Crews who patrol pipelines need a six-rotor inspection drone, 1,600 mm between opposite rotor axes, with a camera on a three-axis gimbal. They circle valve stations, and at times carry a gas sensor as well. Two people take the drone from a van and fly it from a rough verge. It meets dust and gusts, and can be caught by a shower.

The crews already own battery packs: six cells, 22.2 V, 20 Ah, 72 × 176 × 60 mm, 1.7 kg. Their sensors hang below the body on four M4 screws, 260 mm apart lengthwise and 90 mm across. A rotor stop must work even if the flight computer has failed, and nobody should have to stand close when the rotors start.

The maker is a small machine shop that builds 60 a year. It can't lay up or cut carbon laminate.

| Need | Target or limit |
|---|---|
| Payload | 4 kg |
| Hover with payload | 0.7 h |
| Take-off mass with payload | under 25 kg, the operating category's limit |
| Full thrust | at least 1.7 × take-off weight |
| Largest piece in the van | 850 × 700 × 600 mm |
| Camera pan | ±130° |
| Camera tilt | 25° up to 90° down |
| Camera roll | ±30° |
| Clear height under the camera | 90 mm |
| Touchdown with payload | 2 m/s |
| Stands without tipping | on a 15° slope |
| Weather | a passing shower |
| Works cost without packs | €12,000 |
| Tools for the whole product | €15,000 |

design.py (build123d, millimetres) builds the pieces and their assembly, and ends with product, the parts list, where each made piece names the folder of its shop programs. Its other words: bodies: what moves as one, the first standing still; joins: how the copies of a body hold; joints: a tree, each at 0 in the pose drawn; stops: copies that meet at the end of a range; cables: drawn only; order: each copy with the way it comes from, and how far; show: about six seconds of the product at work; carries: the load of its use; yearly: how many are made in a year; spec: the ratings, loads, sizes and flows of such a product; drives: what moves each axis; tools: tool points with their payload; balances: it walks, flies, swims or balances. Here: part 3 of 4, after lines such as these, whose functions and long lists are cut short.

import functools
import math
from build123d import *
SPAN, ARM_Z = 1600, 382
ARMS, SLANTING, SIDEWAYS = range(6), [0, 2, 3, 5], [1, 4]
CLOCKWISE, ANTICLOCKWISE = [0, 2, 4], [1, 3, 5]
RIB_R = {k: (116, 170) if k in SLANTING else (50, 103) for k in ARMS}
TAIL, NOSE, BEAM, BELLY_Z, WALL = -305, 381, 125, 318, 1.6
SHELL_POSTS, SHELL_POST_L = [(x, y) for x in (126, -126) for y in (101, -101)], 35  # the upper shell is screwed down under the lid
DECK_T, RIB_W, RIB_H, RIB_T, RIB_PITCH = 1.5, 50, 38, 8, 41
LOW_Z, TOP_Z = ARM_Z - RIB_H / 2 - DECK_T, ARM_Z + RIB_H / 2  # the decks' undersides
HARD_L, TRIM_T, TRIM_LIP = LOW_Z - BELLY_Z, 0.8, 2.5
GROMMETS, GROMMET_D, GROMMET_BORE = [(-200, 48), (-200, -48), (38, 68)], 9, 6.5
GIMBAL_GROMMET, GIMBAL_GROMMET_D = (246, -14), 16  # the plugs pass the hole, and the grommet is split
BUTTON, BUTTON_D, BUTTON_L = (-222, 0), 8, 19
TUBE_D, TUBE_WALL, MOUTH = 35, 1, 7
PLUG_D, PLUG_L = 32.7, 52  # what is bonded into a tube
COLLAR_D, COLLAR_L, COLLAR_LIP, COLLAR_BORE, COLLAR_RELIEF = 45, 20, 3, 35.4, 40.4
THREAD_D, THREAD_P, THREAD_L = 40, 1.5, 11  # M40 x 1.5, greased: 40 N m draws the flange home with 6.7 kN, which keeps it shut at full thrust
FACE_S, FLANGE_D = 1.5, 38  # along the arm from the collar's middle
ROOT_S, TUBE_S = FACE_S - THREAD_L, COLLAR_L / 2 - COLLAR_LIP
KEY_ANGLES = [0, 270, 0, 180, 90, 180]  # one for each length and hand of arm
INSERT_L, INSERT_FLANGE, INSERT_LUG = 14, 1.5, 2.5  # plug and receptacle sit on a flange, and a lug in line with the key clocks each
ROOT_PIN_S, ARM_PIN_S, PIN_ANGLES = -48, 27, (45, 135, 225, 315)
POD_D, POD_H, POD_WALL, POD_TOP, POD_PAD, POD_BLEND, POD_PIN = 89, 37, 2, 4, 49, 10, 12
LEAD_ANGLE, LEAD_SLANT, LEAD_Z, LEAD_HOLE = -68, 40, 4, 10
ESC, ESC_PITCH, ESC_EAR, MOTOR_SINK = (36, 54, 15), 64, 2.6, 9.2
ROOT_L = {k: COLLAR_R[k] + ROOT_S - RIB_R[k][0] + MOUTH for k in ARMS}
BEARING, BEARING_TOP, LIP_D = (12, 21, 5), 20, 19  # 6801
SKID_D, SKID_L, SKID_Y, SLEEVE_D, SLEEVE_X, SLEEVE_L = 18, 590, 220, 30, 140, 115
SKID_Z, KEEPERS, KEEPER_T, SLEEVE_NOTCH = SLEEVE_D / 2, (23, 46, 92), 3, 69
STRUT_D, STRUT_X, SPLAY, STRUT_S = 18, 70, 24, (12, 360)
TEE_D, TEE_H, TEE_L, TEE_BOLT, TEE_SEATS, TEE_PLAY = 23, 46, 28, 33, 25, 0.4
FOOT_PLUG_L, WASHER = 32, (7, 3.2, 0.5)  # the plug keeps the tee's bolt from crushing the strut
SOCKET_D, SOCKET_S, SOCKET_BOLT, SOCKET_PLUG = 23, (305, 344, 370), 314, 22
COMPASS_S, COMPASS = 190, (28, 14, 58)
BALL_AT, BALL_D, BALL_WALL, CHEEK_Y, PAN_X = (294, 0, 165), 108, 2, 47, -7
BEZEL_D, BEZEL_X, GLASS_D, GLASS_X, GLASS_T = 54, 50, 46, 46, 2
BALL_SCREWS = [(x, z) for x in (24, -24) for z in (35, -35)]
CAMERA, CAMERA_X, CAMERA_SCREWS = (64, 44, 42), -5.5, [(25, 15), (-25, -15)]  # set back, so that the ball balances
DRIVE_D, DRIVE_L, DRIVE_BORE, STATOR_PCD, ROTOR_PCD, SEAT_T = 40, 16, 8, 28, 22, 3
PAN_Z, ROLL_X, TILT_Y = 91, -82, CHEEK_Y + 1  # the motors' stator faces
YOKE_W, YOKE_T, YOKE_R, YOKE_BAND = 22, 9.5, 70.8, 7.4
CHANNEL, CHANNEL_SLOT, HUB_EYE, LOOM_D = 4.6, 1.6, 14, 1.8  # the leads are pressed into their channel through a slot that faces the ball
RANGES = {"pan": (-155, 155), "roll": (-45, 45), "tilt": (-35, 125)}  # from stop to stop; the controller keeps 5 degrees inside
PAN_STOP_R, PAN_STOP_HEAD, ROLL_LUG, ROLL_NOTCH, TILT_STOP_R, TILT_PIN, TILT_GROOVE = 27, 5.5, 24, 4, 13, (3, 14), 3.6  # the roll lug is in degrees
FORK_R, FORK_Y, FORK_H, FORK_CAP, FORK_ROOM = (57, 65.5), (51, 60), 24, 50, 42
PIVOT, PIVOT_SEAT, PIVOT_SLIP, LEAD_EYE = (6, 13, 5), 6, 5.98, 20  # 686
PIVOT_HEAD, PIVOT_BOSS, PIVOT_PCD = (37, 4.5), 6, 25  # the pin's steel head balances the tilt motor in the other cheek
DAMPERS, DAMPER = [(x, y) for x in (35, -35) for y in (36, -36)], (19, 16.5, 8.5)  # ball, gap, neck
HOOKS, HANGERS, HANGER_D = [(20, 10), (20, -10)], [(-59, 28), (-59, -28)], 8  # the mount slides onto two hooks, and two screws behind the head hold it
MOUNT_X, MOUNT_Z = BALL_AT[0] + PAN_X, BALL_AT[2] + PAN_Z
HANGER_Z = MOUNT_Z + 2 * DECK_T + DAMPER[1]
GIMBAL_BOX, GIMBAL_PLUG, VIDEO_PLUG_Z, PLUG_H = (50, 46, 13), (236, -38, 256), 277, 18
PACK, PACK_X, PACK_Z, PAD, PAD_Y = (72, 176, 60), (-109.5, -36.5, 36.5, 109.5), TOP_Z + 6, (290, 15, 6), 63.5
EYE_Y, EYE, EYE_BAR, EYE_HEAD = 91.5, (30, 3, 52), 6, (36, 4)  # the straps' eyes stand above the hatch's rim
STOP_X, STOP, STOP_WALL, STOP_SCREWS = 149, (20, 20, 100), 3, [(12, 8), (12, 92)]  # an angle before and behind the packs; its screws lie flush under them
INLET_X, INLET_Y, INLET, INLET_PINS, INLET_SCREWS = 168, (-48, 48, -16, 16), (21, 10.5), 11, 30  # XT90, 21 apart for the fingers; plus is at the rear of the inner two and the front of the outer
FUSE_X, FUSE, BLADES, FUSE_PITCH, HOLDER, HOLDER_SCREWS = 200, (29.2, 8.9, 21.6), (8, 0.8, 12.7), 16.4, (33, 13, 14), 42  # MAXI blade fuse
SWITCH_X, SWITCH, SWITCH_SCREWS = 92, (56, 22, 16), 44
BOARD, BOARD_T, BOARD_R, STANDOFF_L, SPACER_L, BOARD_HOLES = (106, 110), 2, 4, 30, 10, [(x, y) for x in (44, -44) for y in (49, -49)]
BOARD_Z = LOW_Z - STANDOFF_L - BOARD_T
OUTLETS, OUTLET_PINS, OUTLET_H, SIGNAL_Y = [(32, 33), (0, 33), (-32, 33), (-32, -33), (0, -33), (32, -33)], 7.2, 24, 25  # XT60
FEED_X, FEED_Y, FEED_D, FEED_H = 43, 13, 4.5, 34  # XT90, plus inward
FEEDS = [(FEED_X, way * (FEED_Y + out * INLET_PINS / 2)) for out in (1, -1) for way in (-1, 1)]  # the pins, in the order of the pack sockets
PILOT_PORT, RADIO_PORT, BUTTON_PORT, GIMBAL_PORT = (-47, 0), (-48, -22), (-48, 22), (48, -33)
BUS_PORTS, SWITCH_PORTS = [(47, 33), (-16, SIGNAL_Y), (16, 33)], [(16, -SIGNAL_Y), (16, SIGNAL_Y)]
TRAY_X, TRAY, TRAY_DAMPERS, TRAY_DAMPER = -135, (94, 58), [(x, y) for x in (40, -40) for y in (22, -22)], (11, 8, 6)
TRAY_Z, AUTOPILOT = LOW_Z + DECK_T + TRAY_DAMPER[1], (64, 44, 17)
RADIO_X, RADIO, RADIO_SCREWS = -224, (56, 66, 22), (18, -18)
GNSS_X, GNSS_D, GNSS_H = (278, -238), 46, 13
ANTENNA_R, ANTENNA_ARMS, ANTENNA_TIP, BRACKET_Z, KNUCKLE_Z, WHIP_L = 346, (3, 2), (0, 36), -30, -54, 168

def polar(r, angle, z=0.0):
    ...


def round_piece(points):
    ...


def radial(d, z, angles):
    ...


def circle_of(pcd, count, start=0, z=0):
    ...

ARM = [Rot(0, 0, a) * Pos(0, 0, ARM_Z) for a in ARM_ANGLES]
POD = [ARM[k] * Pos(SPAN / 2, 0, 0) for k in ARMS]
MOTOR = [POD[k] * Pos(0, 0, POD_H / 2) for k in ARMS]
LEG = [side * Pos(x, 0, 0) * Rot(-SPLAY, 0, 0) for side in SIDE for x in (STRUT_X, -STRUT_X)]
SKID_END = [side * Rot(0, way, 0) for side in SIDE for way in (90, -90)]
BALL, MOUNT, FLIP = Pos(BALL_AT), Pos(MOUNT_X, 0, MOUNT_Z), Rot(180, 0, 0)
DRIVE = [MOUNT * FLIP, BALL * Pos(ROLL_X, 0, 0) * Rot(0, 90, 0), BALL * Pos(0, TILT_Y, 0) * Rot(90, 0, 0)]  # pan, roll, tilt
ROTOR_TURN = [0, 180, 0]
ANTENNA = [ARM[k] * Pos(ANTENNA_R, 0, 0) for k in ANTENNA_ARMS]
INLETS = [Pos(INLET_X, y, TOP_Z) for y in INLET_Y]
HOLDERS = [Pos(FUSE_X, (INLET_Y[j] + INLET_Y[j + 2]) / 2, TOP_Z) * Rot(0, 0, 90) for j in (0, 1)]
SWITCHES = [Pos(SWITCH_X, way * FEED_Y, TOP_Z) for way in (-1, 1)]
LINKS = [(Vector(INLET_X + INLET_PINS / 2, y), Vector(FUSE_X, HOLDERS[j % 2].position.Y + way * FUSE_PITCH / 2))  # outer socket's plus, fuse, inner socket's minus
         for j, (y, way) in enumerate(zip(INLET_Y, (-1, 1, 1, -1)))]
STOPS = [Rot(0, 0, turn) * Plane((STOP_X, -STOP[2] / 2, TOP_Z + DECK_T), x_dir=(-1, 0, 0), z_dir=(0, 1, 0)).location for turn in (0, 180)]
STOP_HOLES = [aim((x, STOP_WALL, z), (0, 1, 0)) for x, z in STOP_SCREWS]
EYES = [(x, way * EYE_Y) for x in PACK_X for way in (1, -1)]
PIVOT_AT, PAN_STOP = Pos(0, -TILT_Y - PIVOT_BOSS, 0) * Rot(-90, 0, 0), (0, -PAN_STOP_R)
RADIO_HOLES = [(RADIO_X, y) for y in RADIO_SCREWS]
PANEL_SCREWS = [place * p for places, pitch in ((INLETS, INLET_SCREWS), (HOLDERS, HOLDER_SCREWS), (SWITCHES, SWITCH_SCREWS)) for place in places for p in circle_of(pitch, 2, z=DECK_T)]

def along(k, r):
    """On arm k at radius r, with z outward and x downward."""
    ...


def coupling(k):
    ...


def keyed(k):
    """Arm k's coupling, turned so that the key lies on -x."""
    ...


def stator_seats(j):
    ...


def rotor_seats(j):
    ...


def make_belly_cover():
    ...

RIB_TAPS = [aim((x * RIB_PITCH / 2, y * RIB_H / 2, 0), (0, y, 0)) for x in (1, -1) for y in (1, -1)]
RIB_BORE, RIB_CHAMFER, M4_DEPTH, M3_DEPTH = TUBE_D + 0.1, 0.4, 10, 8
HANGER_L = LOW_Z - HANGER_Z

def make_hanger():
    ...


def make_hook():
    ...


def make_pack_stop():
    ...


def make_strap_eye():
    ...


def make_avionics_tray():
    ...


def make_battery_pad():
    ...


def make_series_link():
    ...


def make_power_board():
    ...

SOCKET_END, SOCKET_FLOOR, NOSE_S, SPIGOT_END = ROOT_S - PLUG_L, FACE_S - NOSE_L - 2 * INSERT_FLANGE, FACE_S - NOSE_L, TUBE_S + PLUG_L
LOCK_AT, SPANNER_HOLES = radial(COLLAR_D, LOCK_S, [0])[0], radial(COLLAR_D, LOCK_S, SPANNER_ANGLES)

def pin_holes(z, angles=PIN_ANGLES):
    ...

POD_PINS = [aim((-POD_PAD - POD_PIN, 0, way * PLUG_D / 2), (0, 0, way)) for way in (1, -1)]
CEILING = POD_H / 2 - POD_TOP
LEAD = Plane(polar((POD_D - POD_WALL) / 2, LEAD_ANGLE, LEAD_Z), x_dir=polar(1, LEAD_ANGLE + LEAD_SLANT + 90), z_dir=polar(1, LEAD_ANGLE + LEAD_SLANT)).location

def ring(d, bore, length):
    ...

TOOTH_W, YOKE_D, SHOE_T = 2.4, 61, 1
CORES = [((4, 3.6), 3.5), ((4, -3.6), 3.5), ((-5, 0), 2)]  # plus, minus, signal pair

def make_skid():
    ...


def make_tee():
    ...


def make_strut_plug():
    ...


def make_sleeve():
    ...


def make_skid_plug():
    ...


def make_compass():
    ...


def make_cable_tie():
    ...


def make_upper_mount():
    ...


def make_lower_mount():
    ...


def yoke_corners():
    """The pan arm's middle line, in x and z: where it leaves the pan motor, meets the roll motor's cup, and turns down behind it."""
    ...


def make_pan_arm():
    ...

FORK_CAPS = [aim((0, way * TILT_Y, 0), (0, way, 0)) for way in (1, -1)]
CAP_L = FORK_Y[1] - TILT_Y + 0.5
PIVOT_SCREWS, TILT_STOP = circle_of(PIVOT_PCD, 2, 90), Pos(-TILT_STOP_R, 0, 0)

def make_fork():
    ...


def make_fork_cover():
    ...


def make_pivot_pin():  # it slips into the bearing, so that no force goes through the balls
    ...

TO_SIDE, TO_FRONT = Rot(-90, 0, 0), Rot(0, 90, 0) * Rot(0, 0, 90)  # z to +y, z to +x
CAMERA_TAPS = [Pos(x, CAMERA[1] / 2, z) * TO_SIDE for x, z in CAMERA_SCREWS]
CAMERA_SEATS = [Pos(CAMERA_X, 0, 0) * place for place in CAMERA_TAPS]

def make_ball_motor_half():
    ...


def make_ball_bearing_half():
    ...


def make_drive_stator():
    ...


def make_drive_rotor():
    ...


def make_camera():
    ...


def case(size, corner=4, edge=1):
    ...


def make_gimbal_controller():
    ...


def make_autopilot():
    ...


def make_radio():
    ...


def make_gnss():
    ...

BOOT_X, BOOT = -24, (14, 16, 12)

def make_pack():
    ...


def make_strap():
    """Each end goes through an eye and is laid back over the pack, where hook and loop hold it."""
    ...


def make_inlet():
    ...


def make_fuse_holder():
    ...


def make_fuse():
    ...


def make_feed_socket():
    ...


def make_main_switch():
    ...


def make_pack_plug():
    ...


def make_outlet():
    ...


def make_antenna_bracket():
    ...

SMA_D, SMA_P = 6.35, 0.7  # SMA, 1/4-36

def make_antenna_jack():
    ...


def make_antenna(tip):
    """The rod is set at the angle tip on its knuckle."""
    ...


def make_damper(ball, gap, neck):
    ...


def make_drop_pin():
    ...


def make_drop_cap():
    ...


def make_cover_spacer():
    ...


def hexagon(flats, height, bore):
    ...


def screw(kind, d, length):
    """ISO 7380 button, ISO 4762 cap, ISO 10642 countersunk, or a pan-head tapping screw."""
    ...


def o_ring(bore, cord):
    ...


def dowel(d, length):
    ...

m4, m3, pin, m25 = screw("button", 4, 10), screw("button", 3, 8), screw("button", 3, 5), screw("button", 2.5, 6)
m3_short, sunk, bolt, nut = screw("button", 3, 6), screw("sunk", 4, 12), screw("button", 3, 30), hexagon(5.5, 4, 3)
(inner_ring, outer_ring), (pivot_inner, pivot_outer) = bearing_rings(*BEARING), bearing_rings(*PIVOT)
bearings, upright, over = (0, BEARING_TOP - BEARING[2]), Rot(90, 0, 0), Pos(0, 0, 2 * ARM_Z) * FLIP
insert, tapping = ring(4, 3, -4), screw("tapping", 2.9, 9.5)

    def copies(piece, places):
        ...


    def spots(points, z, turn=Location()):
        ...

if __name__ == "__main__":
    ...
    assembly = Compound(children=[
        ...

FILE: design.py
        *copies(make_strut_plug(), [leg * Pos(0, 0, STRUT_S[0]) for leg in LEG]),  # Strut plug
        *copies(make_tee(), LEG),  # Tee
        *copies(ring(*WASHER), [p for leg, a in zip(LEG, (0, 180) * 2) for p in [leg * q for q in radial(SOCKET_D, SOCKET_BOLT, [a, a + 180])]]),  # Leg washer
        *copies(bolt, [leg * radial(TEE_SEATS, TEE_BOLT, [270])[0] for leg in LEG] + [leg * radial(SOCKET_D + 2 * WASHER[2], SOCKET_BOLT, [a])[0] for leg, a in zip(LEG, (0, 180) * 2)]),  # Leg bolt
        *copies(nut, [leg * radial(TEE_SEATS, TEE_BOLT, [90])[0] for leg in LEG] + [leg * radial(SOCKET_D + 2 * WASHER[2], SOCKET_BOLT, [a])[0] for leg, a in zip(LEG, (180, 0) * 2)]),  # Leg nut
        *copies(make_skid(), [end * Pos(0, 0, -SKID_L / 2) for end in SKID_END[::2]]),  # Skid
        *copies(make_sleeve(), [end * Pos(0, 0, SLEEVE_X) for end in SKID_END]),  # Sleeve
        *copies(o_ring(23.5, KEEPER_T), [end * Pos(0, 0, SLEEVE_X + z) for end in SKID_END for z in KEEPERS]),  # Keeper ring
        *copies(make_skid_plug(), [end * Pos(0, 0, SKID_L / 2) for end in SKID_END]),  # Skid plug
        LEG[3] * Pos(0, 0, COMPASS_S) * make_compass(),  # Compass-1
        *copies(make_cable_tie(), [LEG[3] * Pos(0, 0, COMPASS_S + z) for z in (18, -18)]),  # Cable tie

        *copies(make_hanger(), [Pos(MOUNT_X + x, y, HANGER_Z) for x, y in HANGERS]),  # Hanger
        *copies(make_hook(), [Pos(MOUNT_X + x, y, HANGER_Z) for x, y in HOOKS]),  # Hook
        *copies(m3, [Pos(MOUNT_X, 0, 0) * p for p in spots(HOOKS + HANGERS, LOW_Z + DECK_T) + spots(HANGERS, HANGER_Z - DECK_T, FLIP)]),  # Hanger screw
        Pos(MOUNT_X, 0, HANGER_Z - DECK_T) * make_upper_mount(),  # Upper mount-1
        MOUNT * make_lower_mount(),  # Lower mount-1
        MOUNT * Pos(*PAN_STOP, 0) * FLIP * screw("cap", 3, 8),  # Pan stop screw-1
        MOUNT * Pos(*PAN_STOP, DECK_T) * nut,  # Pan stop nut-1
        *copies(make_damper(*DAMPER), [MOUNT * p for p in spots(DAMPERS, DECK_T)]),  # Gimbal damper
        *copies(make_drop_pin(), [MOUNT * p for p in spots(DAMPERS[1:3], DECK_T)]),  # Drop pin
        *copies(make_drop_cap(), [MOUNT * p for p in spots(DAMPERS[1:3], DECK_T)]),  # Drop cap
        MOUNT * Pos(0, 0, DECK_T) * make_gimbal_controller(),  # Gimbal controller-1
        Pos(GIMBAL_PLUG) * case((10.5, 5.5, PLUG_H), 1.5, 0.5),  # Gimbal plug-1
        Pos(GIMBAL_GROMMET[0], GIMBAL_GROMMET[1] + 1.6, VIDEO_PLUG_Z) * case((11, 5, PLUG_H), 1, 0.5),  # Video plug-1
        *copies(make_drive_stator(), DRIVE),  # Gimbal stator
        *copies(make_drive_rotor(), [place * Rot(0, 0, turn) for place, turn in zip(DRIVE, ROTOR_TURN)]),  # Gimbal rotor
        *copies(m25, [p * Pos(0, 0, SEAT_T if j else DECK_T) for j in range(3) for p in stator_seats(j)]),  # Stator screw
        *copies(m25, [p for j in range(3) for p in rotor_seats(j)]),  # Rotor screw
        BALL * make_pan_arm(),  # Pan arm-1
        BALL * make_fork(),  # Fork-1
        *copies(make_fork_cover(), [BALL * cap * Pos(0, 0, CAP_L) for cap in FORK_CAPS]),  # Fork cover
        BALL * PIVOT_AT * make_pivot_pin(),  # Pivot pin-1
        BALL * PIVOT_AT * TILT_STOP * Pos(0, 0, 0.5 - PIVOT_HEAD[1]) * dowel(*TILT_PIN),  # Tilt stop pin-1
        *copies(insert, [BALL * PIVOT_AT * p * FLIP for p in PIVOT_SCREWS]),  # Fork insert
        *copies(screw("sunk", 3, 8), [BALL * PIVOT_AT * p * Pos(0, 0, 0.09 - PIVOT_HEAD[1]) * FLIP for p in PIVOT_SCREWS]),  # Pivot screw
        BALL * Pos(0, 1 - CHEEK_Y, 0) * TO_SIDE * pivot_inner,  # Pivot inner-1
        BALL * Pos(0, 1 - CHEEK_Y, 0) * TO_SIDE * pivot_outer,  # Pivot outer-1
        BALL * make_ball_motor_half(),  # Ball motor half-1
        BALL * make_ball_bearing_half(),  # Ball bearing half-1
        *copies(screw("tapping", 2.2, 9.5), [BALL * Pos(x, -2.4, z) * TO_SIDE * FLIP for x, z in BALL_SCREWS]),  # Ball screw
        BALL * Pos(CAMERA_X, 0, 0) * make_camera(),  # Camera-1
        *copies(m25, [BALL * seat * Pos(0, 0, SEAT_T) for seat in CAMERA_SEATS]),  # Camera screw
        BALL * Pos(CAMERA_X, 0, CAMERA[2] / 2) * case((18, 18, 4), 2, 0.5),  # Gimbal IMU-1
        BALL * TO_FRONT * Pos(0, 0, GLASS_X) * round_piece([(0, 0), (GLASS_D, 0), (GLASS_D, GLASS_T), (0, GLASS_T)]),  # Window-1

        Pos(0, 0, BOARD_Z) * make_power_board(),  # Power board-1
        *copies(hexagon(5.5, STANDOFF_L, 3), spots(BOARD_HOLES, BOARD_Z + BOARD_T)),  # Standoff
        *copies(m3, spots(BOARD_HOLES, LOW_Z + DECK_T)),  # Standoff screw
        *copies(make_cover_spacer(), spots(BOARD_HOLES, BOARD_Z - SPACER_L)),  # Cover spacer
        Pos(0, 0, BOARD_Z - SPACER_L - DECK_T) * make_belly_cover(),  # Belly cover-1
        *copies(m3_short, spots(BOARD_HOLES, BOARD_Z - SPACER_L - DECK_T, FLIP)),  # Cover screw
        *copies(make_feed_socket(), spots([(FEED_X, -FEED_Y), (FEED_X, FEED_Y)], BOARD_Z + BOARD_T)),  # Feed socket
        *copies(make_outlet(), spots(OUTLETS, BOARD_Z + BOARD_T)),  # Arm outlet
        *copies(make_inlet(), INLETS),  # Pack socket
        *copies(make_fuse_holder(), HOLDERS),  # Fuse holder
        *copies(make_fuse(), [holder * Pos(0, 0, HOLDER[2]) for holder in HOLDERS]),  # Fuse
        *copies(make_main_switch(), [place * FLIP for place in SWITCHES]),  # Main switch
        *copies(m3_short, PANEL_SCREWS),  # Panel screw
        *copies(make_series_link(), [Plane((a + b) / 2 + Vector(0, 0, TOP_Z - 10), x_dir=b - a, z_dir=(0, 0, 1)).location for a, b in LINKS]),  # Series link
        *copies(make_pack_plug(), [inlet * Pos(0, 0, 12) for inlet in INLETS]),  # Pack plug
        *copies(make_battery_pad(), [Pos(0, way * PAD_Y, TOP_Z + DECK_T) for way in (1, -1)]),  # Battery pad
        *copies(make_pack(), [Pos(x, 0, PACK_Z) for x in PACK_X]),  # Battery pack
        *copies(make_strap(), [Pos(x, 0, TOP_Z) for x in PACK_X]),  # Strap
        *copies(make_strap_eye(), spots(EYES, TOP_Z, upright * Pos(0, 0, -EYE[1] / 2))),  # Strap eye
        *copies(make_pack_stop(), STOPS),  # Pack stop

        *copies(screw("sunk", 3, 10), [stop * hole * Pos(0, 0, -0.09) for stop in STOPS for hole in STOP_HOLES]),  # Stop screw
        *copies(nut, [stop * hole * Pos(0, 0, -STOP_WALL - DECK_T) * FLIP for stop in STOPS for hole in STOP_HOLES]),  # Stop nut
        Pos(TRAY_X, 0, TRAY_Z) * make_avionics_tray(),  # Avionics tray-1
        *copies(make_damper(*TRAY_DAMPER), [Pos(TRAY_X + x, y, LOW_Z + DECK_T) for x, y in TRAY_DAMPERS]),  # Tray damper
        Pos(TRAY_X, 0, TRAY_Z + DECK_T) * make_autopilot(),  # Flight controller-1
        Pos(RADIO_X, 0, LOW_Z + DECK_T) * make_radio(),  # Radio-1
        *copies(m3, spots(RADIO_HOLES, LOW_Z, FLIP)),  # Radio screw
        *copies(make_gnss(), [Pos(x, 0, TOP_Z + DECK_T) for x in GNSS_X]),  # Satellite receiver
        *copies(make_antenna_bracket(), ANTENNA),  # Antenna bracket
        *copies(make_antenna_jack(), [p * Pos(0, 0, BRACKET_Z + 2) for p in ANTENNA]),  # Antenna jack
        *copies(hexagon(8, 2, SMA_D), [p * Pos(0, 0, BRACKET_Z - 2) for p in ANTENNA]),  # Jack nut
        ANTENNA[0] * Pos(0, 0, BRACKET_Z - 2) * make_antenna(ANTENNA_TIP[0]),  # Control antenna-1
        ANTENNA[1] * Pos(0, 0, BRACKET_Z - 2) * make_antenna(ANTENNA_TIP[1]),  # Video antenna-1
    ])


# ---- The product
def each(name, k=0, count=1):
    """The copies of a piece that belong to arm, leg or corner k."""
    return [f"{name}-{k * count + j + 1}" for j in range(count)]


def one(name, k=0):
    return f"{name}-{k + 1}"


def of_arm(k, slanting, sideways):
    return one(slanting, SLANTING.index(k)) if k in SLANTING else one(sideways, SIDEWAYS.index(k))


def prop_of(k):
    return one("Right propeller", CLOCKWISE.index(k)) if k in CLOCKWISE else one("Left propeller", ANTICLOCKWISE.index(k))


def listed(vector):
    return [round(v, 4) + 0.0 for v in vector]


def point(place, *at):
    return (place * Pos(*at)).position


def way(place, *to):
    return listed(point(place, *(to or (0, 0, 1))) - place.position)


def put(names, source=None, travel=40, **more):
    names = [names] if isinstance(names, str) else names
    return {"put": names, **({"from": list(source), "travel": travel} if source else {}), **more}


def driven(name, first, places, travel=14):
    """A step for each screw, along its own axis."""
    return [put(one(name, first + j), way(place), travel) for j, place in enumerate(places)]


def made(name, material, finish, **more):
    return {name: {"folder": name.lower().replace(" ", "_"), "material": material, "finish": finish, **more}}


def bought(name, what, finish=None, grams=None, **more):
    return {name: {"bought": what, **({"finish": finish} if finish else {}), **({"grams": grams} if grams else {}), **more}}


def thread(male, d, start, end, pitch=None):
    return {"male": male, "d": d, "pitch": pitch or {2.5: 0.45, 3: 0.5, 4: 0.7}[d], "from": listed(start), "to": listed(end)}


def taps(d, places, depth):
    return [thread(False, d, p.position, point(p, 0, 0, -depth)) for p in places]


def cable(d, finish, corners, bodies="frame", bend=3.1):
    """A cable along straights, with bends of over three diameters at the corners."""
    corners, through = [Vector(c) for c in corners], []
    bodies = [bodies] * len(corners) if isinstance(bodies, str) else bodies
    for k, (body, at) in enumerate(zip(bodies, corners)):
        ways = [(b - a).normalized() for a, b in zip(corners[max(k - 1, 0):k + 1], corners[max(k - 1, 0) + 1:k + 2])]
        back = bend * d * math.tan(math.radians(ways[0].get_angle(ways[-1])) / 2)
        ends = [(at - ways[0] * back, ways[0]), (at + ways[1] * back, ways[1])] if back > 0.3 else [(at, ways[0])]
        through += [[body, listed(p), listed(w)] for p, w in ends if not through or (p - Vector(through[-1][1])).length > 0.5]
    return {"d": d, "finish": finish, "through": through}


def beside(corners, offset):
    """The corners of a cable that runs beside the given ones, starting offset from them."""
    offset, ways = Vector(offset), [(b - a).normalized() for a, b in zip(corners, corners[1:])]
    out = [corners[0] + offset]
    for at, before, after in zip(corners[1:], ways, [*ways[1:], ways[-1]]):
        mitre = offset - before * offset.dot(before + after) / before.dot(before + after)
        out, offset = [*out, at + mitre], mitre - after * mitre.dot(after)
    return out


UP, DOWN, AHEAD, BEHIND, LEFT, RIGHT = (0, 0, 1), (0, 0, -1), (1, 0, 0), (-1, 0, 0), (0, 1, 0), (0, -1, 0)
ANODISED = "black anodised"
AL6, AL7, SHELL, BLACK, NYLON, STEEL = "aluminium 6061-T6", "aluminium 7075-T6", "#34383d paint", "#202225 paint", "#202225 plastic", "stainless steel"
RED, DARK, GREY, YELLOW = "red rubber", "black rubber", "grey rubber", "#e8b81e plastic"
STATOR = "wound outrunner stator 8110, 36 slots, 100 rpm/V, 44 V 1200 W"
GIMBAL_MOTOR = "brushless gimbal motor 40 x 16, hollow shaft, magnetic encoder, 12 V 6 W"
ANTENNAS = ("Control antenna", "Video antenna")
SEAM_STRIPS = ["Nose strip-1", "Tail strip-1", *each("Front strip", 0, 2), *each("Rear strip", 0, 2)]
BOARD_TOP, DECK_TOP = BOARD_Z + BOARD_T, TOP_Z + DECK_T
PILOT_Z, PILOT_FRONT, PILOT_REAR = TRAY_Z + DECK_T + 7, TRAY_X + AUTOPILOT[0] / 2, TRAY_X - AUTOPILOT[0] / 2


def arm_cables(k):
    x, y = OUTLETS[k]
    turn = 1 if y < 0 else -1
    runs = []
    for ((down, across), d), finish in zip(CORES, (RED, DARK, GREY)):
        foot = (x + turn * math.copysign(OUTLET_PINS / 2, across), y, BOARD_TOP + OUTLET_H) if across else (x, math.copysign(SIGNAL_Y, y), BOARD_TOP + 3)
        mouth = [point(along(k, RIB_R[k][0] - 2 * MOUTH), down, across, 0)] if k in SLANTING else []
        turns = range(0, KEY_ANGLES[k] + 1, 90)  # the leads twist in the tubes, to the key's angle and back
        before, after = ([point(coupling(k) * Rot(0, 0, a), down, across, s + way * (KEY_ANGLES[k] - a) / 3) for a in turns] for s, way in ((SOCKET_END - 10, -1), (SPIGOT_END + 20, 1)))
        runs.append(cable(d, finish, [foot, (*foot[:2], ARM_Z - down), *mouth, *before, point(keyed(k), down, across, SOCKET_FLOOR + INSERT_FLANGE - INSERT_L)]))
        lane = CEILING - (9 if across else 4)
        runs.append(cable(d, finish, [point(keyed(k), down, across, NOSE_S + INSERT_L), *after[::-1], point(POD[k], -POD_PAD - PLUG_L - 20, across, lane - 5 * bool(across) - 2),
                                      point(POD[k], -POD_PAD + 8, across, lane - 5 * bool(across) - 2), point(POD[k], -ESC[0] / 2, across, lane - 2 * bool(across))]))
    for j, (across, high) in zip((-1, 0, 1), ((0, 2), (1.75, -1), (-1.75, -1))):  # the phases run from the motor's base round the pod and into it
        y, z = -3.5 * j, POD_H / 2 + 1.8
        outside = [(YOKE_D / 2 + 5.25, y, z), (POD_D / 2 + 13 + j, y, z), polar(POD_D / 2 + 7 + 1.5 * j, -22 - 4 * j, LEAD_Z + 14 - 3 * j), polar(POD_D / 2 + 4, -41, LEAD_Z + 5 - 3.5 * j)]
        runs.append(cable(3.4, DARK, [point(POD[k], *p) for p in outside] + [point(POD[k] * LEAD, across, high, s) for s in (12, 1.9 * across - 28.3)]))
    return runs


def pack_cables(j):
    """A pack's two leads to its plug, and from the socket's rear pin through the main switch to the board: an outer socket's minus, an inner one's plus."""
    lane, high, boot = INLET_Y[j], PACK_Z + PACK[2] + 8, PACK_X[j] + BOOT_X + BOOT[0] / 2
    rear, front, poles = INLET_X - INLET_PINS / 2, INLET_X + INLET_PINS / 2, (DARK, RED) if j < 2 else (RED, DARK)
    runs = []
    for x, finish in zip((rear, front), poles):
        y = math.copysign(2.9, lane * (x - INLET_X))
        runs.append(cable(5.5, finish, [(boot, y, high), (boot + 6, y, high), (boot + 6 + 1.7 * abs(lane), lane + y, high), (x, lane + y, high), (x, lane, TOP_Z + 28)]))
    y, z, inlet, outlet = FEEDS[j][1], TOP_Z - SWITCH[2] / 2, SWITCH_X + SWITCH[0] / 2, SWITCH_X - SWITCH[0] / 2
    bend = Vector(inlet + 12, y, z)
    pin = Vector(rear, lane, z) + (bend - Vector(rear, lane, z)).normalized() * 2.5
    return [*runs, cable(5.5, poles[0], [pin, bend, (inlet, y, z)]), cable(5.5, poles[0], [(outlet, y, z), (*FEEDS[j], z), (*FEEDS[j], BOARD_TOP + FEED_H)])]


def avionics_cables():
    radio_z, radio_front, under, over = LOW_Z + DECK_T + 9, RADIO_X + RADIO[0] / 2, BOARD_TOP + 3, LOW_Z + DECK_T + 4
    gx, gy = GIMBAL_GROMMET
    (px, py, pz), (front, rear, leg) = GIMBAL_PLUG, BUS_PORTS
    box_rear, box_z = MOUNT_X - GIMBAL_BOX[0] / 2, MOUNT_Z + DECK_T + 8
    runs = [
        cable(4, GREY, [(*PILOT_PORT, under), (*PILOT_PORT, PILOT_Z), (PILOT_FRONT, 0, PILOT_Z)]),
        cable(2.5, RED, [(*RADIO_PORT, under), (*RADIO_PORT, over), (-75, -9, over), (radio_front, -9, over)]),
        cable(2.5, GREY, [(PILOT_REAR, 0, PILOT_Z), (radio_front, 0, PILOT_Z - 3)]),
        cable(2, GREY, [(*BUTTON, BELLY_Z + BUTTON_L), (*BUTTON, BELLY_Z + 30), (-186, 7, BELLY_Z + 30), (-186, 7, over), (-75, 7, over), (*BUTTON_PORT, over), (*BUTTON_PORT, under)]),
        cable(2.5, GREY, [(GNSS_X[0] - GNSS_D / 2 + 4, 13, DECK_TOP + 4), (236, 27, DECK_TOP + 4), (215, 27, over), (90, 27, over), (*front, over), (*front, under)]),
        cable(2.5, GREY, [(GNSS_X[1] + GNSS_D / 2, 0, DECK_TOP + 4), (-192, rear[1], DECK_TOP + 4), (-170, rear[1], TOP_Z - 6), (*rear, TOP_Z - 6), (*rear, under)]),
        cable(2.5, DARK, [point(LEG[3], -8, 13, COMPASS_S + COMPASS[2] / 2), point(LEG[3], -8, 13, SOCKET_S[0] - 30), (*GROMMETS[2], BELLY_Z - 16), (*GROMMETS[2], LOW_Z - 8),
                          (leg[0], 46, LOW_Z - 8), (*leg, LOW_Z - 8), (*leg, under)]),
        cable(2.5, GREY, [(radio_front, -4, over), (-30, -4, over), (20, -3, over), (180, -3, over), (225, gy + 1.6, over), (gx, gy + 1.6, over), (gx, gy + 1.6, VIDEO_PLUG_Z + PLUG_H)]),
        cable(2.5, GREY, [(gx, gy + 1.6, VIDEO_PLUG_Z), (gx, gy + 1.6, box_z), (box_rear, gy + 1.6, box_z)]),
    ]
    for port, switch in zip(SWITCH_PORTS, SWITCHES):
        y, x = switch.position.Y, SWITCH_X - SWITCH[0] / 4
        runs.append(cable(2.5, GREY, [(*port, under), (*port, over + 5), (FEED_X - 14, y, over + 5), (x, y, over + 5), (x, y, TOP_Z - SWITCH[2])]))
    for j, finish in ((1, RED), (-1, DARK)):
        port, lane = (GIMBAL_PORT[0], GIMBAL_PORT[1] - 1.25 * j), -27 - j
        runs.append(cable(1.8, finish, [(*port, under), (*port, over), (90, lane, over), (gx + j, lane, over), (gx + j, lane, LOW_Z - 12), (gx + j, gy - 1.4, under),
                                        (gx + j, gy - 1.4, BELLY_Z - 14), (px + 2.5 * j, py, pz + 32), (px + 2.5 * j, py, pz + PLUG_H)]))
        runs.append(cable(1.8, finish, [(px + 2.5 * j, py, pz), (px + 2.5 * j, py, pz - 11), (px + 2.5 * j + 8, py + 14, pz - 11), (px + 2.5 * j + 10, py + 17 + j, box_z), (box_rear, py + 17 + j, box_z)]))
    for (x, y), antenna in zip(GROMMETS[1::-1], ANTENNA):
        side, jack_z = math.copysign(1, y), BRACKET_Z + 5.2
        runs.append(cable(2.5, DARK, [(x, side * RADIO[1] / 2, radio_z), (x, y, radio_z), (x, y, BELLY_Z - 9), (x - 3, y + side * 26, BELLY_Z - 7), point(antenna, -104, 0, jack_z - 19), point(antenna, -62, 0, jack_z), point(antenna, -44, 0, jack_z)]))
    return runs


def gimbal_cables():
    """Multi-core leads from the controller: two short ones to the pan motor's phases and encoder, and four in a square through the hollow shafts, to the roll motor, the tilt motor, the camera and the inertial sensor."""
    (top, *cup), rim, start, reach = [(x, 0, z) for x, z in yoke_corners()], sum(FORK_Y) / 2, PAN_Z + DECK_T + 3, LEAD_EYE / 2 - 1.5
    bend = [polar(YOKE_R, a).rotate(Axis.X, 90) for a in range(106, 151, 11)]
    to_cup = [("frame", (PAN_X, 0, start)), *[("pan", p) for p in [top, *bend, *cup[:-1]]]]
    to_cheek = [*to_cup, ("pan", cup[-1]), *[("roll", p) for p in [(-sum(FORK_R) / 2, 0, 0), *(polar(sum(FORK_R) / 2, a) for a in range(170, 119, -10)), (-22, rim, 0)]]]
    to_ball, beside_camera, sensor_z = [*to_cheek, ("roll", (0, rim, 0))], CAMERA[1] / 2 + 3.6, CAMERA[2] / 2 + 1.3
    ways = {(-1, -1): [*to_cup, ("pan", (cup[-1][0], 0, 1 - reach)), ("pan", (ROLL_X, 0, 1 - reach))], (1, -1): [*to_cheek, ("roll", (1 - reach, rim, 0)), ("roll", (1 - reach, TILT_Y, 0))],
            (-1, 1): [*to_ball, ("tilt", (0, CAMERA[1] / 2, 0))], (1, 1): [*to_ball, *[("tilt", (0, y, z)) for y, z in ((beside_camera, 0), (beside_camera, sensor_z), (9, sensor_z))]]}
    runs = [cable(LOOM_D, finish, [point(BALL, PAN_X + x, 0, z) for z in (start, PAN_Z)]) for x, finish in ((-reach, DARK), (reach, GREY))]
    for corner, path in ways.items():
        runs.append(cable(LOOM_D, GREY if corner[1] > 0 else DARK, beside([point(BALL, *p) for _, p in path], Vector(corner) * (LOOM_D + 0.1) / 2), [body for body, _ in path], bend=3.2))
    return runs


def root_steps(k):
    out, tube_name = way(coupling(k)), of_arm(k, "Long root", "Short root")
    inward = listed(-Vector(out))
    return [{"group": f"root {k + 1}", "steps": [
        put(one("Socket", k)), put(one("Arm receptacle", k), out, 60), put(one("Arm key", k), way(keyed(k), -1, 0, 0), 8), put(tube_name, inward, 60),
        *driven("Socket screw", 4 * k, [coupling(k) * p for p in radial(TUBE_D, ROOT_PIN_S, PIN_ANGLES)], 8), put(one("Stub boot", k), inward, ROOT_L[k]),
        put(each("Arm rib", k, 2)[1], inward, 80), put(each("Arm rib", k, 2)[0], inward, 20), put(each("Rib dowel", k, 2), way(ARM[k], 0, 1, 0), 14)]},
        put(f"@root {k + 1}", UP, 50), put(each("Rib screw", k, 4), DOWN, 14)]


def arm_steps(k):
    out = way(coupling(k))
    inward = listed(-Vector(out))
    return [
        {"group": f"stator {k + 1}", "steps": [
            put(one("Motor base", k)), put([each("Bearing outer", k, 2)[1], each("Bearing inner", k, 2)[1]], DOWN, 25), put(one("Bearing spacer", k), DOWN, 20), put(one("Shaft sleeve", k), DOWN, 20),
            put([each("Bearing outer", k, 2)[0], each("Bearing inner", k, 2)[0]], DOWN, 10), put([one("Stator core", k), one("Winding", k)], UP, 25)]},
        {"group": f"bell {k + 1}", "steps": [put(one("Bell", k)), put(one("Shaft", k), UP, 32), put(one("Magnet ring", k), DOWN, 10), put(one("Shim", k), DOWN, 26)]},
        {"group": f"motor {k + 1}", "steps": [put(f"@stator {k + 1}"), put(f"@bell {k + 1}", UP, 30), put(one("Retainer", k), DOWN, 10), put(one("Retainer screw", k), DOWN, 14)]},
        {"group": f"arm {k + 1}", "steps": [
            put(one("Spigot", k)), put(one("Arm seal", k), inward, 30), put(one("Arm plug", k), inward, 20), put(one("Collar", k), out, 75), put(of_arm(k, "Short arm", "Long arm"), out, 60),
            *driven("Spigot screw", 4 * k, [coupling(k) * p for p in radial(TUBE_D, ARM_PIN_S, PIN_ANGLES)], 8), put(one("Pod", k), out, 60), *driven("Pod screw", 2 * k, [POD[k] * p for p in POD_PINS], 8),
            put(one("Lead bush", k), way(POD[k] * LEAD), 16), put(f"@motor {k + 1}", UP, 20), put(each("Motor screw", k, 4), DOWN, 50), put(one("Speed controller", k), DOWN, 40), put(each("Controller screw", k, 2), DOWN, 40),
            put(one("Pod cap", k), DOWN, 10), put(each("Cap screw", k, 3), DOWN, 12)]},
        put(f"@arm {k + 1}", out, 55), put(one("Lock screw", k), DOWN, 8)]


def leg_steps(n):
    """The two sockets and struts, the skid and its sleeves on side n."""
    sockets = [put(names, way(LEG[j], 0, 0, -1), 80) for j in (2 * n, 2 * n + 1) for names in (one("Leg socket", j), each("Leg socket screw", j, 2))]
    struts = [{"group": f"strut {j + 1}", "steps": [put(one("Strut", j)), put(one("Strut plug", j), way(LEG[j], 0, 0, -1), 40)]} for j in (2 * n, 2 * n + 1)]
    steps = [put(one("Skid", n))]
    for j in (2 * n, 2 * n + 1):
        out, bolt_way = way(SKID_END[j]), way(LEG[j], 0, -1, 0)
        steps += [put(one("Tee", j), out, SKID_L / 2), put(f"@strut {j + 1}", way(LEG[j]), 40), put(one("Leg bolt", j), bolt_way, 34), put(one("Leg nut", j), listed(-Vector(bolt_way)), 10),
                  put(one("Sleeve", j), out, SKID_L / 2 - SLEEVE_X + 5), put(each("Keeper ring", j, 3), in_place="threaded"), put(one("Skid plug", j), out, 14)]  # the rings are stretched on
    steps = [*sockets, *struts, {"group": f"leg {n + 1}", "steps": steps}, put(f"@leg {n + 1}", way(LEG[2 * n], 0, 0, -1), 60)]
    for j in (2 * n, 2 * n + 1):
        out = way(SKID_END[j])
        steps += [put(one("Leg washer", 2 * j), out, 10), put(one("Leg bolt", 4 + j), out, 34), *(put(name, listed(-Vector(out)), 10) for name in (one("Leg washer", 2 * j + 1), one("Leg nut", 4 + j)))]
    return steps


def antenna_steps(j):
    return [{"group": f"aerial mount {j + 1}", "steps": [put(one("Antenna bracket", j)), put(one("Antenna jack", j), UP, 25), put(one("Jack nut", j), DOWN, 10)]},
            put(f"@aerial mount {j + 1}", DOWN, 20), put(one(ANTENNAS[j]), DOWN, 12)]


def gimbal_steps():
    motor = [[one("Gimbal stator", j), one("Gimbal rotor", j)] for j in range(3)]
    return [
        {"group": "ball", "steps": [
            put("Ball motor half-1"), put(motor[2], LEFT, 20), put(each("Rotor screw", 2, 3), RIGHT, 35), put("Camera-1", RIGHT, 30), put(each("Camera screw", 0, 2), LEFT, 30), put("Gimbal IMU-1", RIGHT, 15),
            put("Window-1", RIGHT, 30), put("Ball bearing half-1", RIGHT, 30), put(each("Ball screw", 0, 4), RIGHT, 45), put(["Pivot outer-1", "Pivot inner-1"], RIGHT, 10)]},
        {"group": "fork", "steps": [put("Fork-1"), put(each("Fork insert", 0, 2), RIGHT, 14)]},
        {"group": "pivot", "steps": [put("Pivot pin-1"), put("Tilt stop pin-1", LEFT, 8)]},
        {"group": "gimbal", "steps": [
            put("Lower mount-1"), put("Pan stop screw-1", DOWN, 12), put("Pan stop nut-1", UP, 10), put(motor[0], DOWN, 20), put(each("Stator screw", 0, 3), UP, 10), put("Gimbal controller-1", UP, 10),
            put("Pan arm-1", DOWN, 20), put(each("Rotor screw", 0, 3), DOWN, 16),
            put(motor[1], AHEAD, 20), put(each("Stator screw", 1, 3), BEHIND, 16), put("@fork", AHEAD, 20), put(each("Rotor screw", 1, 3), AHEAD, 16), put("@ball", AHEAD, 90),
            put(each("Stator screw", 2, 3), LEFT, 20), put("@pivot", RIGHT, 22), put(each("Pivot screw", 0, 2), RIGHT, 12), put("Fork cover-1", LEFT, 10), put("Fork cover-2", RIGHT, 10),
            put(each("Gimbal damper", 0, 4), UP, 10), put("Upper mount-1", UP, 10), put(each("Drop pin", 0, 2), UP, 30), put(each("Drop cap", 0, 2), DOWN, 8)]},
        put("@gimbal", path=[[-14, 0, 0], [0, 0, -20]]), put(each("Hanger screw", 2, 2), DOWN, 12), put("Gimbal plug-1", RIGHT, 20), put("Video plug-1", BEHIND, 10)]


product = {
    "name": "Six-rotor inspection drone",
    "yearly": 60,
    "balances": True,
    "pieces": {
        **made("Lower shell", "ABS", SHELL), **made("Upper shell", "ABS", SHELL), **made("Lid", "ABS", SHELL),
        **made("Front post", "PA12", NYLON), **made("Rear post", "PA12", NYLON), **made("Stub boot", "rubber EPDM", "#34383d rubber"),
        **made("Nose strip", "PA12", NYLON), **made("Tail strip", "PA12", NYLON), **made("Front strip", "PA12", NYLON), **made("Rear strip", "PA12", NYLON),
        **made("Lower deck", AL7, ANODISED), **made("Upper deck", AL7, ANODISED), **made("Keel", AL7, ANODISED), **made("Side web", AL7, ANODISED), **made("Avionics tray", AL7, ANODISED), **made("Belly cover", AL7, ANODISED),
        **made("Arm rib", AL6, "aluminium", threads=taps(4, RIB_TAPS, M4_DEPTH)),
        **made("Hard point", AL6, "aluminium", threads=taps(4, [Pos(0, 0, HARD_L), FLIP], M4_DEPTH)),
        **made("Hanger", AL6, ANODISED, threads=taps(3, [Pos(0, 0, HANGER_L), FLIP], M3_DEPTH)), **made("Hook", AL6, ANODISED, threads=taps(3, [Pos(0, 0, HANGER_L)], M3_DEPTH)),
        **made("Strap eye", AL7, ANODISED), **made("Pack stop", "aluminium 6063-T6", "aluminium"),
        **made("Battery pad", "foam", "black foam"), **made("Series link", "copper", "tin"), **made("Power board", "FR4", "green plastic"),
        **made("Long root", AL7, SHELL), **made("Short root", AL7, SHELL), **made("Short arm", AL7, SHELL), **made("Long arm", AL7, SHELL),
        **made("Socket", AL6, ANODISED, threads=[thread(True, THREAD_D, (0, 0, FACE_S), (0, 0, ROOT_S), THREAD_P), *taps(3, pin_holes(ROOT_PIN_S), 4)]),
        **made("Spigot", AL6, ANODISED, threads=taps(3, pin_holes(ARM_PIN_S), 3.5)),
        **made("Collar", AL6, SHELL, threads=[thread(False, THREAD_D, (0, 0, -COLLAR_L / 2), (0, 0, FACE_S + 1), THREAD_P), *taps(3, [LOCK_AT], (COLLAR_D - COLLAR_RELIEF) / 2)]),
        **made("Pod", AL6, ANODISED), **made("Pod cap", "PA12", NYLON),
        **made("Motor base", AL6, ANODISED), **made("Bell", AL7, ANODISED), **made("Shaft", "stainless steel 303", STEEL),
        **made("Bearing spacer", AL6, "aluminium"), **made("Shaft sleeve", "stainless steel 303", STEEL), **made("Shim", "stainless steel 303", STEEL), **made("Retainer", "stainless steel 303", STEEL), **made("Clamp disc", AL6, "grey anodised"),
        **made("Leg bridge", AL6, "aluminium"), **made("Leg socket", AL7, ANODISED), **made("Strut", AL7, ANODISED), **made("Skid", AL7, ANODISED), **made("Tee", "PA12", NYLON), **made("Strut plug", "PA12", NYLON), **made("Sleeve", "rubber EPDM", DARK),
        **made("Upper mount", AL7, ANODISED), **made("Lower mount", AL7, ANODISED), **made("Pan arm", "PA12", NYLON), **made("Fork", "PA12", NYLON), **made("Fork cover", "PA12", NYLON),
        **made("Ball motor half", "PA12", NYLON), **made("Ball bearing half", "PA12", NYLON), **made("Pivot pin", "stainless steel 303", STEEL), **made("Antenna bracket", "PA12", NYLON),

        **bought("Stator core", STATOR, "#3a3d40 paint", 105, material="electrical steel"), **bought("Winding", STATOR, "copper", 75, material="copper"),
        **bought("Magnet ring", "outrunner rotor ring 8110 with 42 magnets", BLACK, 85, material="steel"),
        **bought("Bearing outer", "BEARING 6801"), **bought("Bearing inner", "BEARING 6801"), **bought("Pivot outer", "BEARING 686"), **bought("Pivot inner", "BEARING 686"),
        **bought("Right propeller", "carbon propeller 29 x 9.5 inch, clockwise", "#2c3034 plastic", 115, material="carbon fibre"),
        **bought("Left propeller", "carbon propeller 29 x 9.5 inch, anticlockwise", "#2c3034 plastic", 115, material="carbon fibre"),
        **bought("Speed controller", "sensorless brushless speed controller 6-14S 60 A in an aluminium case", "#404850 paint", 60, material="aluminium"),
        **bought("Arm plug", "keyed circular plug insert, 2 x 40 A and 2 signal contacts", "black plastic", 12), **bought("Arm receptacle", "keyed circular receptacle insert, 2 x 40 A and 2 signal contacts", "black plastic", 12),
        **bought("Arm outlet", "XT60 board socket with its plug, 60 A", YELLOW, 8), **bought("Feed socket", "XT90 board socket with its plug, 90 A", YELLOW, 17),
        **bought("Main switch", "solid-state main switch 60 V 120 A with precharge, latching enable loop, start input, and current and voltage sensor on CAN", ANODISED, 55, material="aluminium",
                 threads=taps(3, [p * FLIP for p in circle_of(SWITCH_SCREWS, 2)], 6)),
        **bought("Fuse holder", "panel holder for a MAXI blade fuse, 58 V 80 A", "black plastic", 16, threads=taps(3, circle_of(HOLDER_SCREWS, 2), 4)), **bought("Fuse", "MAXI blade fuse 58 V 80 A", "white plastic", 6),
        **bought("Pack socket", "XT90 panel socket, 90 A", YELLOW, 12, threads=taps(3, circle_of(INLET_SCREWS, 2), 4)), **bought("Pack plug", "XT90-S anti-spark plug, 90 A", YELLOW, 10),
        **bought("Battery pack", "semi-solid lithium battery pack 6S 22.2 V 20 Ah with protection board and thermistor", "#2a4f86 plastic", 1700),
        **bought("Strap", "hook-and-loop battery strap, webbing 20 mm", "black fabric", 11, material="fabric"),
        **bought("Flight controller", "autopilot with two inertial units, barometer, terminated CAN port and two supply inputs, 5 V 3 W", "#d9731a plastic", 75),
        **bought("Radio", "data, control and video radio 1.4 GHz with normally closed stop relay, 12 V 10 W", "aluminium", 130, material="aluminium", threads=taps(3, [Pos(0, y, 0) * FLIP for y in RADIO_SCREWS], 8)),
        **bought("Satellite receiver", "GNSS receiver with patch antenna, 5 V", "white plastic", 35), **bought("Compass", "compass module, 5 V", "black plastic", 20),
        **bought("Arming button", "sealed latching push button, 8 mm bush, 24 V 1 A", STEEL, 4, threads=[thread(True, BUTTON_D, (0, 0, 0), (0, 0, -10), 0.75)]),
        **bought("Button nut", "panel nut of the push button", STEEL, 0.7, material="brass", threads=[thread(False, BUTTON_D, (0, 0, 0), (0, 0, 2.5), 0.75)]),
        **bought("Antenna jack", "SMA right-angle bulkhead jack", "black plastic", 5, material="brass", threads=[thread(True, SMA_D, (0, 0, 0), (0, 0, -10), SMA_P)]),
        **bought("Jack nut", "SMA bulkhead nut", "brass", 0.4, material="brass", threads=[thread(False, SMA_D, (0, 0, 0), (0, 0, 2), SMA_P)]),
        **{name: {"bought": f"{name.lower()}: rod 1.4 GHz with knuckle, SMA", "finish": "black plastic", "grams": 22, "threads": [thread(False, SMA_D, (0, 0, 0), (0, 0, -6.5), SMA_P)]} for name in ANTENNAS},
        **bought("Gimbal stator", GIMBAL_MOTOR, BLACK, 38, material="aluminium", threads=taps(2.5, [p * FLIP for p in circle_of(STATOR_PCD, 3)], 5)),
        **bought("Gimbal rotor", GIMBAL_MOTOR, BLACK, 27, material="aluminium", threads=taps(2.5, circle_of(ROTOR_PCD, 3, z=DRIVE_L), 3.6)),
        **bought("Gimbal controller", "three-axis gimbal controller, 12 V 2 W", "black plastic", 35), **bought("Gimbal IMU", "inertial sensor module", "black plastic", 3),
        **bought("Gimbal plug", "XT30 plug pair on the gimbal's cable", YELLOW, 3), **bought("Video plug", "latching 6-way plug pair on the gimbal's cable", "black plastic", 2),
        **bought("Camera", "20 x zoom block camera, 12 V 4 W", "#15171a plastic", 165, threads=taps(2.5, CAMERA_TAPS, 4)),
        **bought("Window", "coated glass window 46 x 2", "clear", 8, material="glass"),
        **bought("Gimbal damper", "silicone damper ball 19", "#d8dadc rubber", 4, material="silicone"), **bought("Tray damper", "silicone damper ball 11", "blue rubber", 1, material="silicone"),
        **bought("Grommet", "split rubber grommet 9", DARK, 1, material="rubber EPDM"), **bought("Gimbal grommet", "split rubber grommet 16", DARK, 1.2, material="rubber EPDM"),
        **bought("Lid gasket", "self-adhesive foam seal strip 5 x 3", "black foam", 4, material="foam"),
        **bought("Blanking plug", "rubber blanking plug 9", DARK, 1, material="rubber EPDM"), **bought("Lead bush", "rubber cable bush 10 x 12", DARK, 1, material="rubber EPDM"),
        **bought("Edge trim", "rubber edge clip strip for 1.5 sheet", DARK, 3, material="rubber EPDM"), **bought("Hard point washer", "large washer ISO7093 M4", STEEL, 0.8, material="stainless steel 304"),
        **bought("Drop pin", "anti-drop pin for a damper ball", "white plastic", 0.4, material="PA6"), **bought("Drop cap", "push-on cap of an anti-drop pin", "white plastic", 0.2, material="PA6"),
        **bought("Skid plug", "rubber tube end plug 18", DARK, 1, material="rubber EPDM"), **bought("Cable tie", "cable tie 4", "black plastic", 1, material="PA6", flexible=True),
        **bought("Standoff", "hexagon standoff M3 x 30, female", "aluminium", 2, material="aluminium", threads=[thread(False, 3, (0, 0, 0), (0, 0, STANDOFF_L))]),
        **bought("Shell standoff", "hexagon standoff M3 x 35, female", "aluminium", 2, material="aluminium", threads=[thread(False, 3, (0, 0, 0), (0, 0, SHELL_POST_L))]),
        **bought("Cover spacer", "hexagon standoff M3 x 10, male and female", "brass", 2, material="brass", threads=[thread(False, 3, (0, 0, 0), (0, 0, 7)), thread(True, 3, (0, 0, SPACER_L), (0, 0, SPACER_L + 6))]),
        **bought("Arm seal", "ORING 25x1.5", DARK, material="rubber NBR"), **bought("Hard point ring", "ORING 7x2", DARK, material="rubber NBR"), **bought("Keeper ring", "ORING 23.5x3", "#d8a830 rubber", material="silicone"),
        **bought("Arm key", "parallel key DIN6885 A 4 x 4 x 10", STEEL, 1.1, material="stainless steel 304"), **bought("Rib dowel", "ISO2338 3x10"), **bought("Tilt stop pin", "ISO2338 3x14"),
        **bought("Post insert", "INSERT M3x4"), **bought("Fork insert", "INSERT M3x4"),
        **{name: {"bought": size, "finish": finish} for size, finish, names in [
            ("ISO7380 M4x10", STEEL, ["Rib screw", "Hard point screw", "Bridge screw"]),
            ("ISO7380 M3x5", STEEL, ["Socket screw", "Spigot screw", "Pod screw"]),
            ("ISO7380 M3x6", STEEL, ["Controller screw", "Panel screw", "Cover screw"]), ("ISO7380 M3x6", "blackened steel", ["Lid screw"]),
            ("ISO7380 M3x8", STEEL, ["Cap screw", "Hanger screw", "Standoff screw", "Radio screw", "Shell screw"]), ("ISO10642 M3x10", STEEL, ["Stop screw"]), ("ISO7380 M3x30", STEEL, ["Leg bolt"]),
            ("ISO7380 M2.5x6", STEEL, ["Stator screw", "Rotor screw", "Camera screw"]), ("ISO10642 M4x12", STEEL, ["Motor screw", "Retainer screw"]), ("ISO4762 M3x20", "blackened steel", ["Propeller screw"]),
            ("ISO4762 M3x16", STEEL, ["Leg socket screw"]), ("ISO4762 M3x8", "blackened steel", ["Pan stop screw"]), ("ISO10642 M3x8", STEEL, ["Pivot screw"]), ("ISO4026 M3x4", "blackened steel", ["Lock screw"]),
            ("ISO10511 M3", STEEL, ["Leg nut", "Stop nut", "Pan stop nut"]), ("ISO7089 M3", STEEL, ["Leg washer"]),
            ("TAPPING 2.9x9.5", STEEL, ["Post screw"]), ("TAPPING 2.9x9.5", "blackened steel", ["Seam screw"]), ("TAPPING 2.2x9.5", STEEL, ["Ball screw"])] for name in names},
    },
    "bodies": {
        "frame": ["Lower deck-1"],
        **{f"rotor {k + 1}": [*(one(name, k) for name in ("Bell", "Magnet ring", "Shaft", "Shaft sleeve", "Shim", "Retainer", "Retainer screw", "Clamp disc")), prop_of(k), *each("Bearing inner", k, 2), *each("Propeller screw", k, 4)] for k in ARMS},
        "pan": ["Pan arm-1", "Gimbal rotor-1", "Gimbal stator-2", *each("Rotor screw", 0, 3), *each("Stator screw", 1, 3)],
        "roll": ["Fork-1", "Gimbal rotor-2", "Gimbal stator-3", *each("Rotor screw", 1, 3), *each("Stator screw", 2, 3), *each("Fork cover", 0, 2),
                 "Pivot pin-1", "Pivot inner-1", "Tilt stop pin-1", *each("Fork insert", 0, 2), *each("Pivot screw", 0, 2)],
        "tilt": ["Ball motor half-1", "Ball bearing half-1", "Gimbal rotor-3", *each("Rotor screw", 2, 3), *each("Ball screw", 0, 4), *each("Camera screw", 0, 2), "Camera-1", "Gimbal IMU-1", "Window-1", "Pivot outer-1"],
    },
    # Machine screws are set with medium threadlocker, but the lid's have a nylon patch and the leg bolts nylon-insert nuts; none of these is listed as a join
    "joins": [
        *[[strip, "Lower shell-1", "glue"] for strip in SEAM_STRIPS], ["Lid gasket-1", "Upper shell-1", "glue"],
        *[[web, deck, "glue"] for web in ["Keel-1", *each("Side web", 0, 4)] for deck in ("Lower deck-1", "Upper deck-1")],
        *[[one("Post insert", j), post, "press"] for j, post in enumerate(each("Front post", 0, 2) + each("Rear post", 0, 2))], *[[name, "Fork-1", "press"] for name in each("Fork insert", 0, 2)],  # heat-set
        *[join for k in ARMS for root, arm in [(of_arm(k, "Long root", "Short root"), of_arm(k, "Short arm", "Long arm"))] for join in [
            *([rib, root, "glue"] for rib in each("Arm rib", k, 2)), [one("Socket", k), root, "glue"], [one("Spigot", k), arm, "glue"], [one("Pod", k), arm, "glue"],
            *([pin, rib, "glue"] for pin, rib in zip(each("Rib dowel", k, 2), each("Arm rib", k, 2))), [one("Stub boot", k), root, "press"],
            [one("Lead bush", k), one("Pod", k), "press"], [one("Arm key", k), one("Socket", k), "glue"], [one("Arm receptacle", k), one("Socket", k), "glue"], [one("Arm plug", k), one("Spigot", k), "glue"],
            [one("Stator core", k), one("Motor base", k), "glue"], *([b, one("Motor base", k), "glue"] for b in each("Bearing outer", k, 2)),
            [one("Shaft", k), one("Bell", k), "press"], [one("Magnet ring", k), one("Bell", k), "glue"], [one("Arm outlet", k), "Power board-1", "solder"]]],
        *[join for j in range(4) for join in [
            [one("Tee", j), one("Skid", j // 2), "glue"], [one("Sleeve", j), one("Skid", j // 2), "press"], [one("Skid plug", j), one("Skid", j // 2), "press"],
            [one("Gimbal damper", j), "Upper mount-1", "snap"], [one("Gimbal damper", j), "Lower mount-1", "snap"], [one("Tray damper", j), "Lower deck-1", "snap"], [one("Tray damper", j), "Avionics tray-1", "snap"],
            [one("Strut plug", j), one("Strut", j), "glue"], *([eye, "Upper deck-1", "glue"] for eye in each("Strap eye", j, 2)),
            [one("Series link", j), one("Pack socket", j), "solder"], [one("Series link", j), one("Fuse holder", j % 2), "solder"],
            [one("Pack plug", j), one("Pack socket", j), "press"],  # held by its sprung contacts, as is each fuse
            *([one("Strap", j), held, "tie"] for held in [*each("Strap eye", j, 2), one("Battery pack", j)])]],
        *[join for j in range(2) for join in [
            [one("Fuse", j), one("Fuse holder", j), "press"], [one("Blanking plug", j), "Lower shell-1", "snap"], [one("Fork cover", j), "Fork-1", "snap"], [one("Feed socket", j), "Power board-1", "solder"],
            [one("Drop cap", j), one("Drop pin", j), "press"]]],  # the cap locks on a barb
        *[[name, "Lower shell-1", "snap"] for name in [*each("Grommet", 0, 3), "Gimbal grommet-1"]], *[[one("Grommet", j), "Lower deck-1", "snap"] for j in (3, 4)], ["Edge trim-1", "Lower deck-1", "clamp"],
        *[[name, "Upper deck-1", "glue"] for name in each("Battery pad", 0, 2) + each("Satellite receiver", 0, 2)],  # adhesive tape
        *[[one("Antenna bracket", j), of_arm(k, "Long root", "Short root"), "glue"] for j, k in enumerate(ANTENNA_ARMS)],
        *[[tie, held, "tie"] for tie in each("Cable tie", 0, 2) for held in ("Compass-1", "Strut-4")],
        ["Flight controller-1", "Avionics tray-1", "glue"], ["Gimbal controller-1", "Lower mount-1", "glue"], ["Gimbal IMU-1", "Camera-1", "glue"],  # foam tape that peels off
        ["Window-1", "Ball motor half-1", "glue"], ["Pivot outer-1", "Ball bearing half-1", "glue"], ["Tilt stop pin-1", "Pivot pin-1", "glue"],
        ["Pivot inner-1", "Pivot pin-1", "glue"],  # a weak retaining compound, which lets go for service
    ],

    "joints": [
        *[{"name": f"rotor {k + 1}", "type": "hinge", "on": "frame", "moves": f"rotor {k + 1}", "at": listed(point(MOTOR[k], 0, 0, BEARING_TOP / 2)), "axis": DOWN if k in CLOCKWISE else UP} for k in ARMS],
        {"name": "pan", "type": "hinge", "on": "frame", "moves": "pan", "at": listed(point(DRIVE[0], 0, 0, DRIVE_L / 2)), "axis": UP, "range": RANGES["pan"]},
        {"name": "roll", "type": "hinge", "on": "pan", "moves": "roll", "at": listed(point(DRIVE[1], 0, 0, DRIVE_L / 2)), "axis": AHEAD, "range": RANGES["roll"]},
        {"name": "tilt", "type": "hinge", "on": "roll", "moves": "tilt", "at": BALL_AT, "axis": LEFT, "range": RANGES["tilt"]},
    ],
    "stops": [{"joint": name, "at": end, "between": pair} for name, pair in (("pan", ["Pan arm-1", "Pan stop screw-1"]), ("roll", ["Fork-1", "Pan arm-1"]), ("tilt", ["Ball bearing half-1", "Tilt stop pin-1"]))
              for end in RANGES[name]],
    "drives": [
        *[{"joint": f"rotor {k + 1}", "by": [one("Stator core", k), one("Magnet ring", k)], "rated": 1.6, "peak": 2.4, "speed": 21600} for k in ARMS],
        *[{"joint": name, "by": [one("Gimbal stator", j), one("Gimbal rotor", j)], "rated": 0.1, "peak": 0.18, "speed": 120} for j, name in enumerate(("pan", "roll", "tilt"))],
    ],
    "tools": [{"on": "Hard point-1", "at": [0, 0, BELLY_Z], "payload_kg": 4}, {"on": "Window-1", "at": listed(point(BALL, BEZEL_X, 0, 0)), "payload_kg": 0}],
    "carries": [{"on": each("Hard point", 0, 4), "newtons": 40}],
    # Rails
    #   44.4 V, 50 A in a hover and 150 A at most: four 6S packs on anti-spark plugs, in two strings of two with an 80 A fuse between the packs of each.
    #     Each string goes by 10 AWG leads through its own main switch to a keyed XT90 on the power board. The switch reports the string's current and voltage on the CAN bus, so that a lost string shows.
    #     Each rotor: 25 A at most, a 30 A fuse and an outlet on the board, two 14 AWG leads and a signal pair through root, coupling and arm to its 60 A speed controller, three phase leads to the winding.
    #   Stop: the arming button and the radio's stop relay lie in series in the enable loop of both main switches. Either one cuts all drives, without the flight controller, until the button is pressed anew.
    #     The switches live on their strings, and latch off once the loop has been open for 0.2 s. Only the button closing, which each sees on a start input of its own, sets them again: the dead radio's relay can't.
    #     Packs and lid go on with the bus dead; the button then powers the aircraft, and only the radio starts the rotors, from afar. No brakes and no fans.
    #   12 V, twice: a fused 1.67 A converter for the radio alone (0.9 A), and one of 3.3 A for the gimbal controller (2 A) through the XT30 plug. Video and commands pass between these two through the video plug.
    #     From the controller, with JST SH plugs that pass the hollow shafts: 6 cores to each motor (three phases; the encoder's supply, ground and signal),
    #     5 to the camera (12 V, ground, video coax, a serial pair for the zoom) and 4 to the IMU (5 V, ground, clock, data).
    #   5 V, three times, each fused: two of 0.8 A feed the flight controller's two supply inputs (0.6 A) and nothing else; it sends the six throttle lines, and has a link to the radio.
    #     The third, of 0.6 A, feeds both satellite receivers and the compass, 0.1 A each, on three CAN ports with a resettable fuse each.
    #     The CAN bus ends in 120 ohms in the flight controller, and in 120 ohms on the board at the farthest port.
    "cables": [*(run for k in ARMS for run in arm_cables(k)), *(run for j in range(4) for run in pack_cables(j)), *avionics_cables(), *gimbal_cables()],
    "order": [
        put("Lower deck-1"), put("Edge trim-1", in_place="wound"),  # the trim is pushed on along the edge
        *(step for k in ARMS for step in root_steps(k)),
        put(each("Leg bridge", 0, 2), DOWN, 20), put(each("Bridge screw", 0, 8), UP, 14),
        put(each("Hard point", 0, 4), DOWN, 20), put(each("Hard point screw", 0, 4), UP, 14), put(each("Hard point ring", 0, 4), DOWN, 8),
        put(each("Hook", 0, 2) + each("Hanger", 0, 2), DOWN, 20), put(each("Hanger screw", 0, 4), UP, 12),
        put(each("Standoff", 0, 4), DOWN, 20), put(each("Standoff screw", 0, 4), UP, 12),
        {"group": "board", "steps": [put("Power board-1"), put(each("Arm outlet", 0, 6) + each("Feed socket", 0, 2), UP, 10)]},
        put(["Grommet-4", "Grommet-5"], UP, 8), put(each("Tray damper", 0, 4), UP, 10), put("Avionics tray-1", UP, 10), put("Flight controller-1", UP, 30), put("Radio-1", UP, 30), put(each("Radio screw", 0, 2), DOWN, 12),
        put(["Keel-1", *each("Side web", 0, 4)], UP, 20),
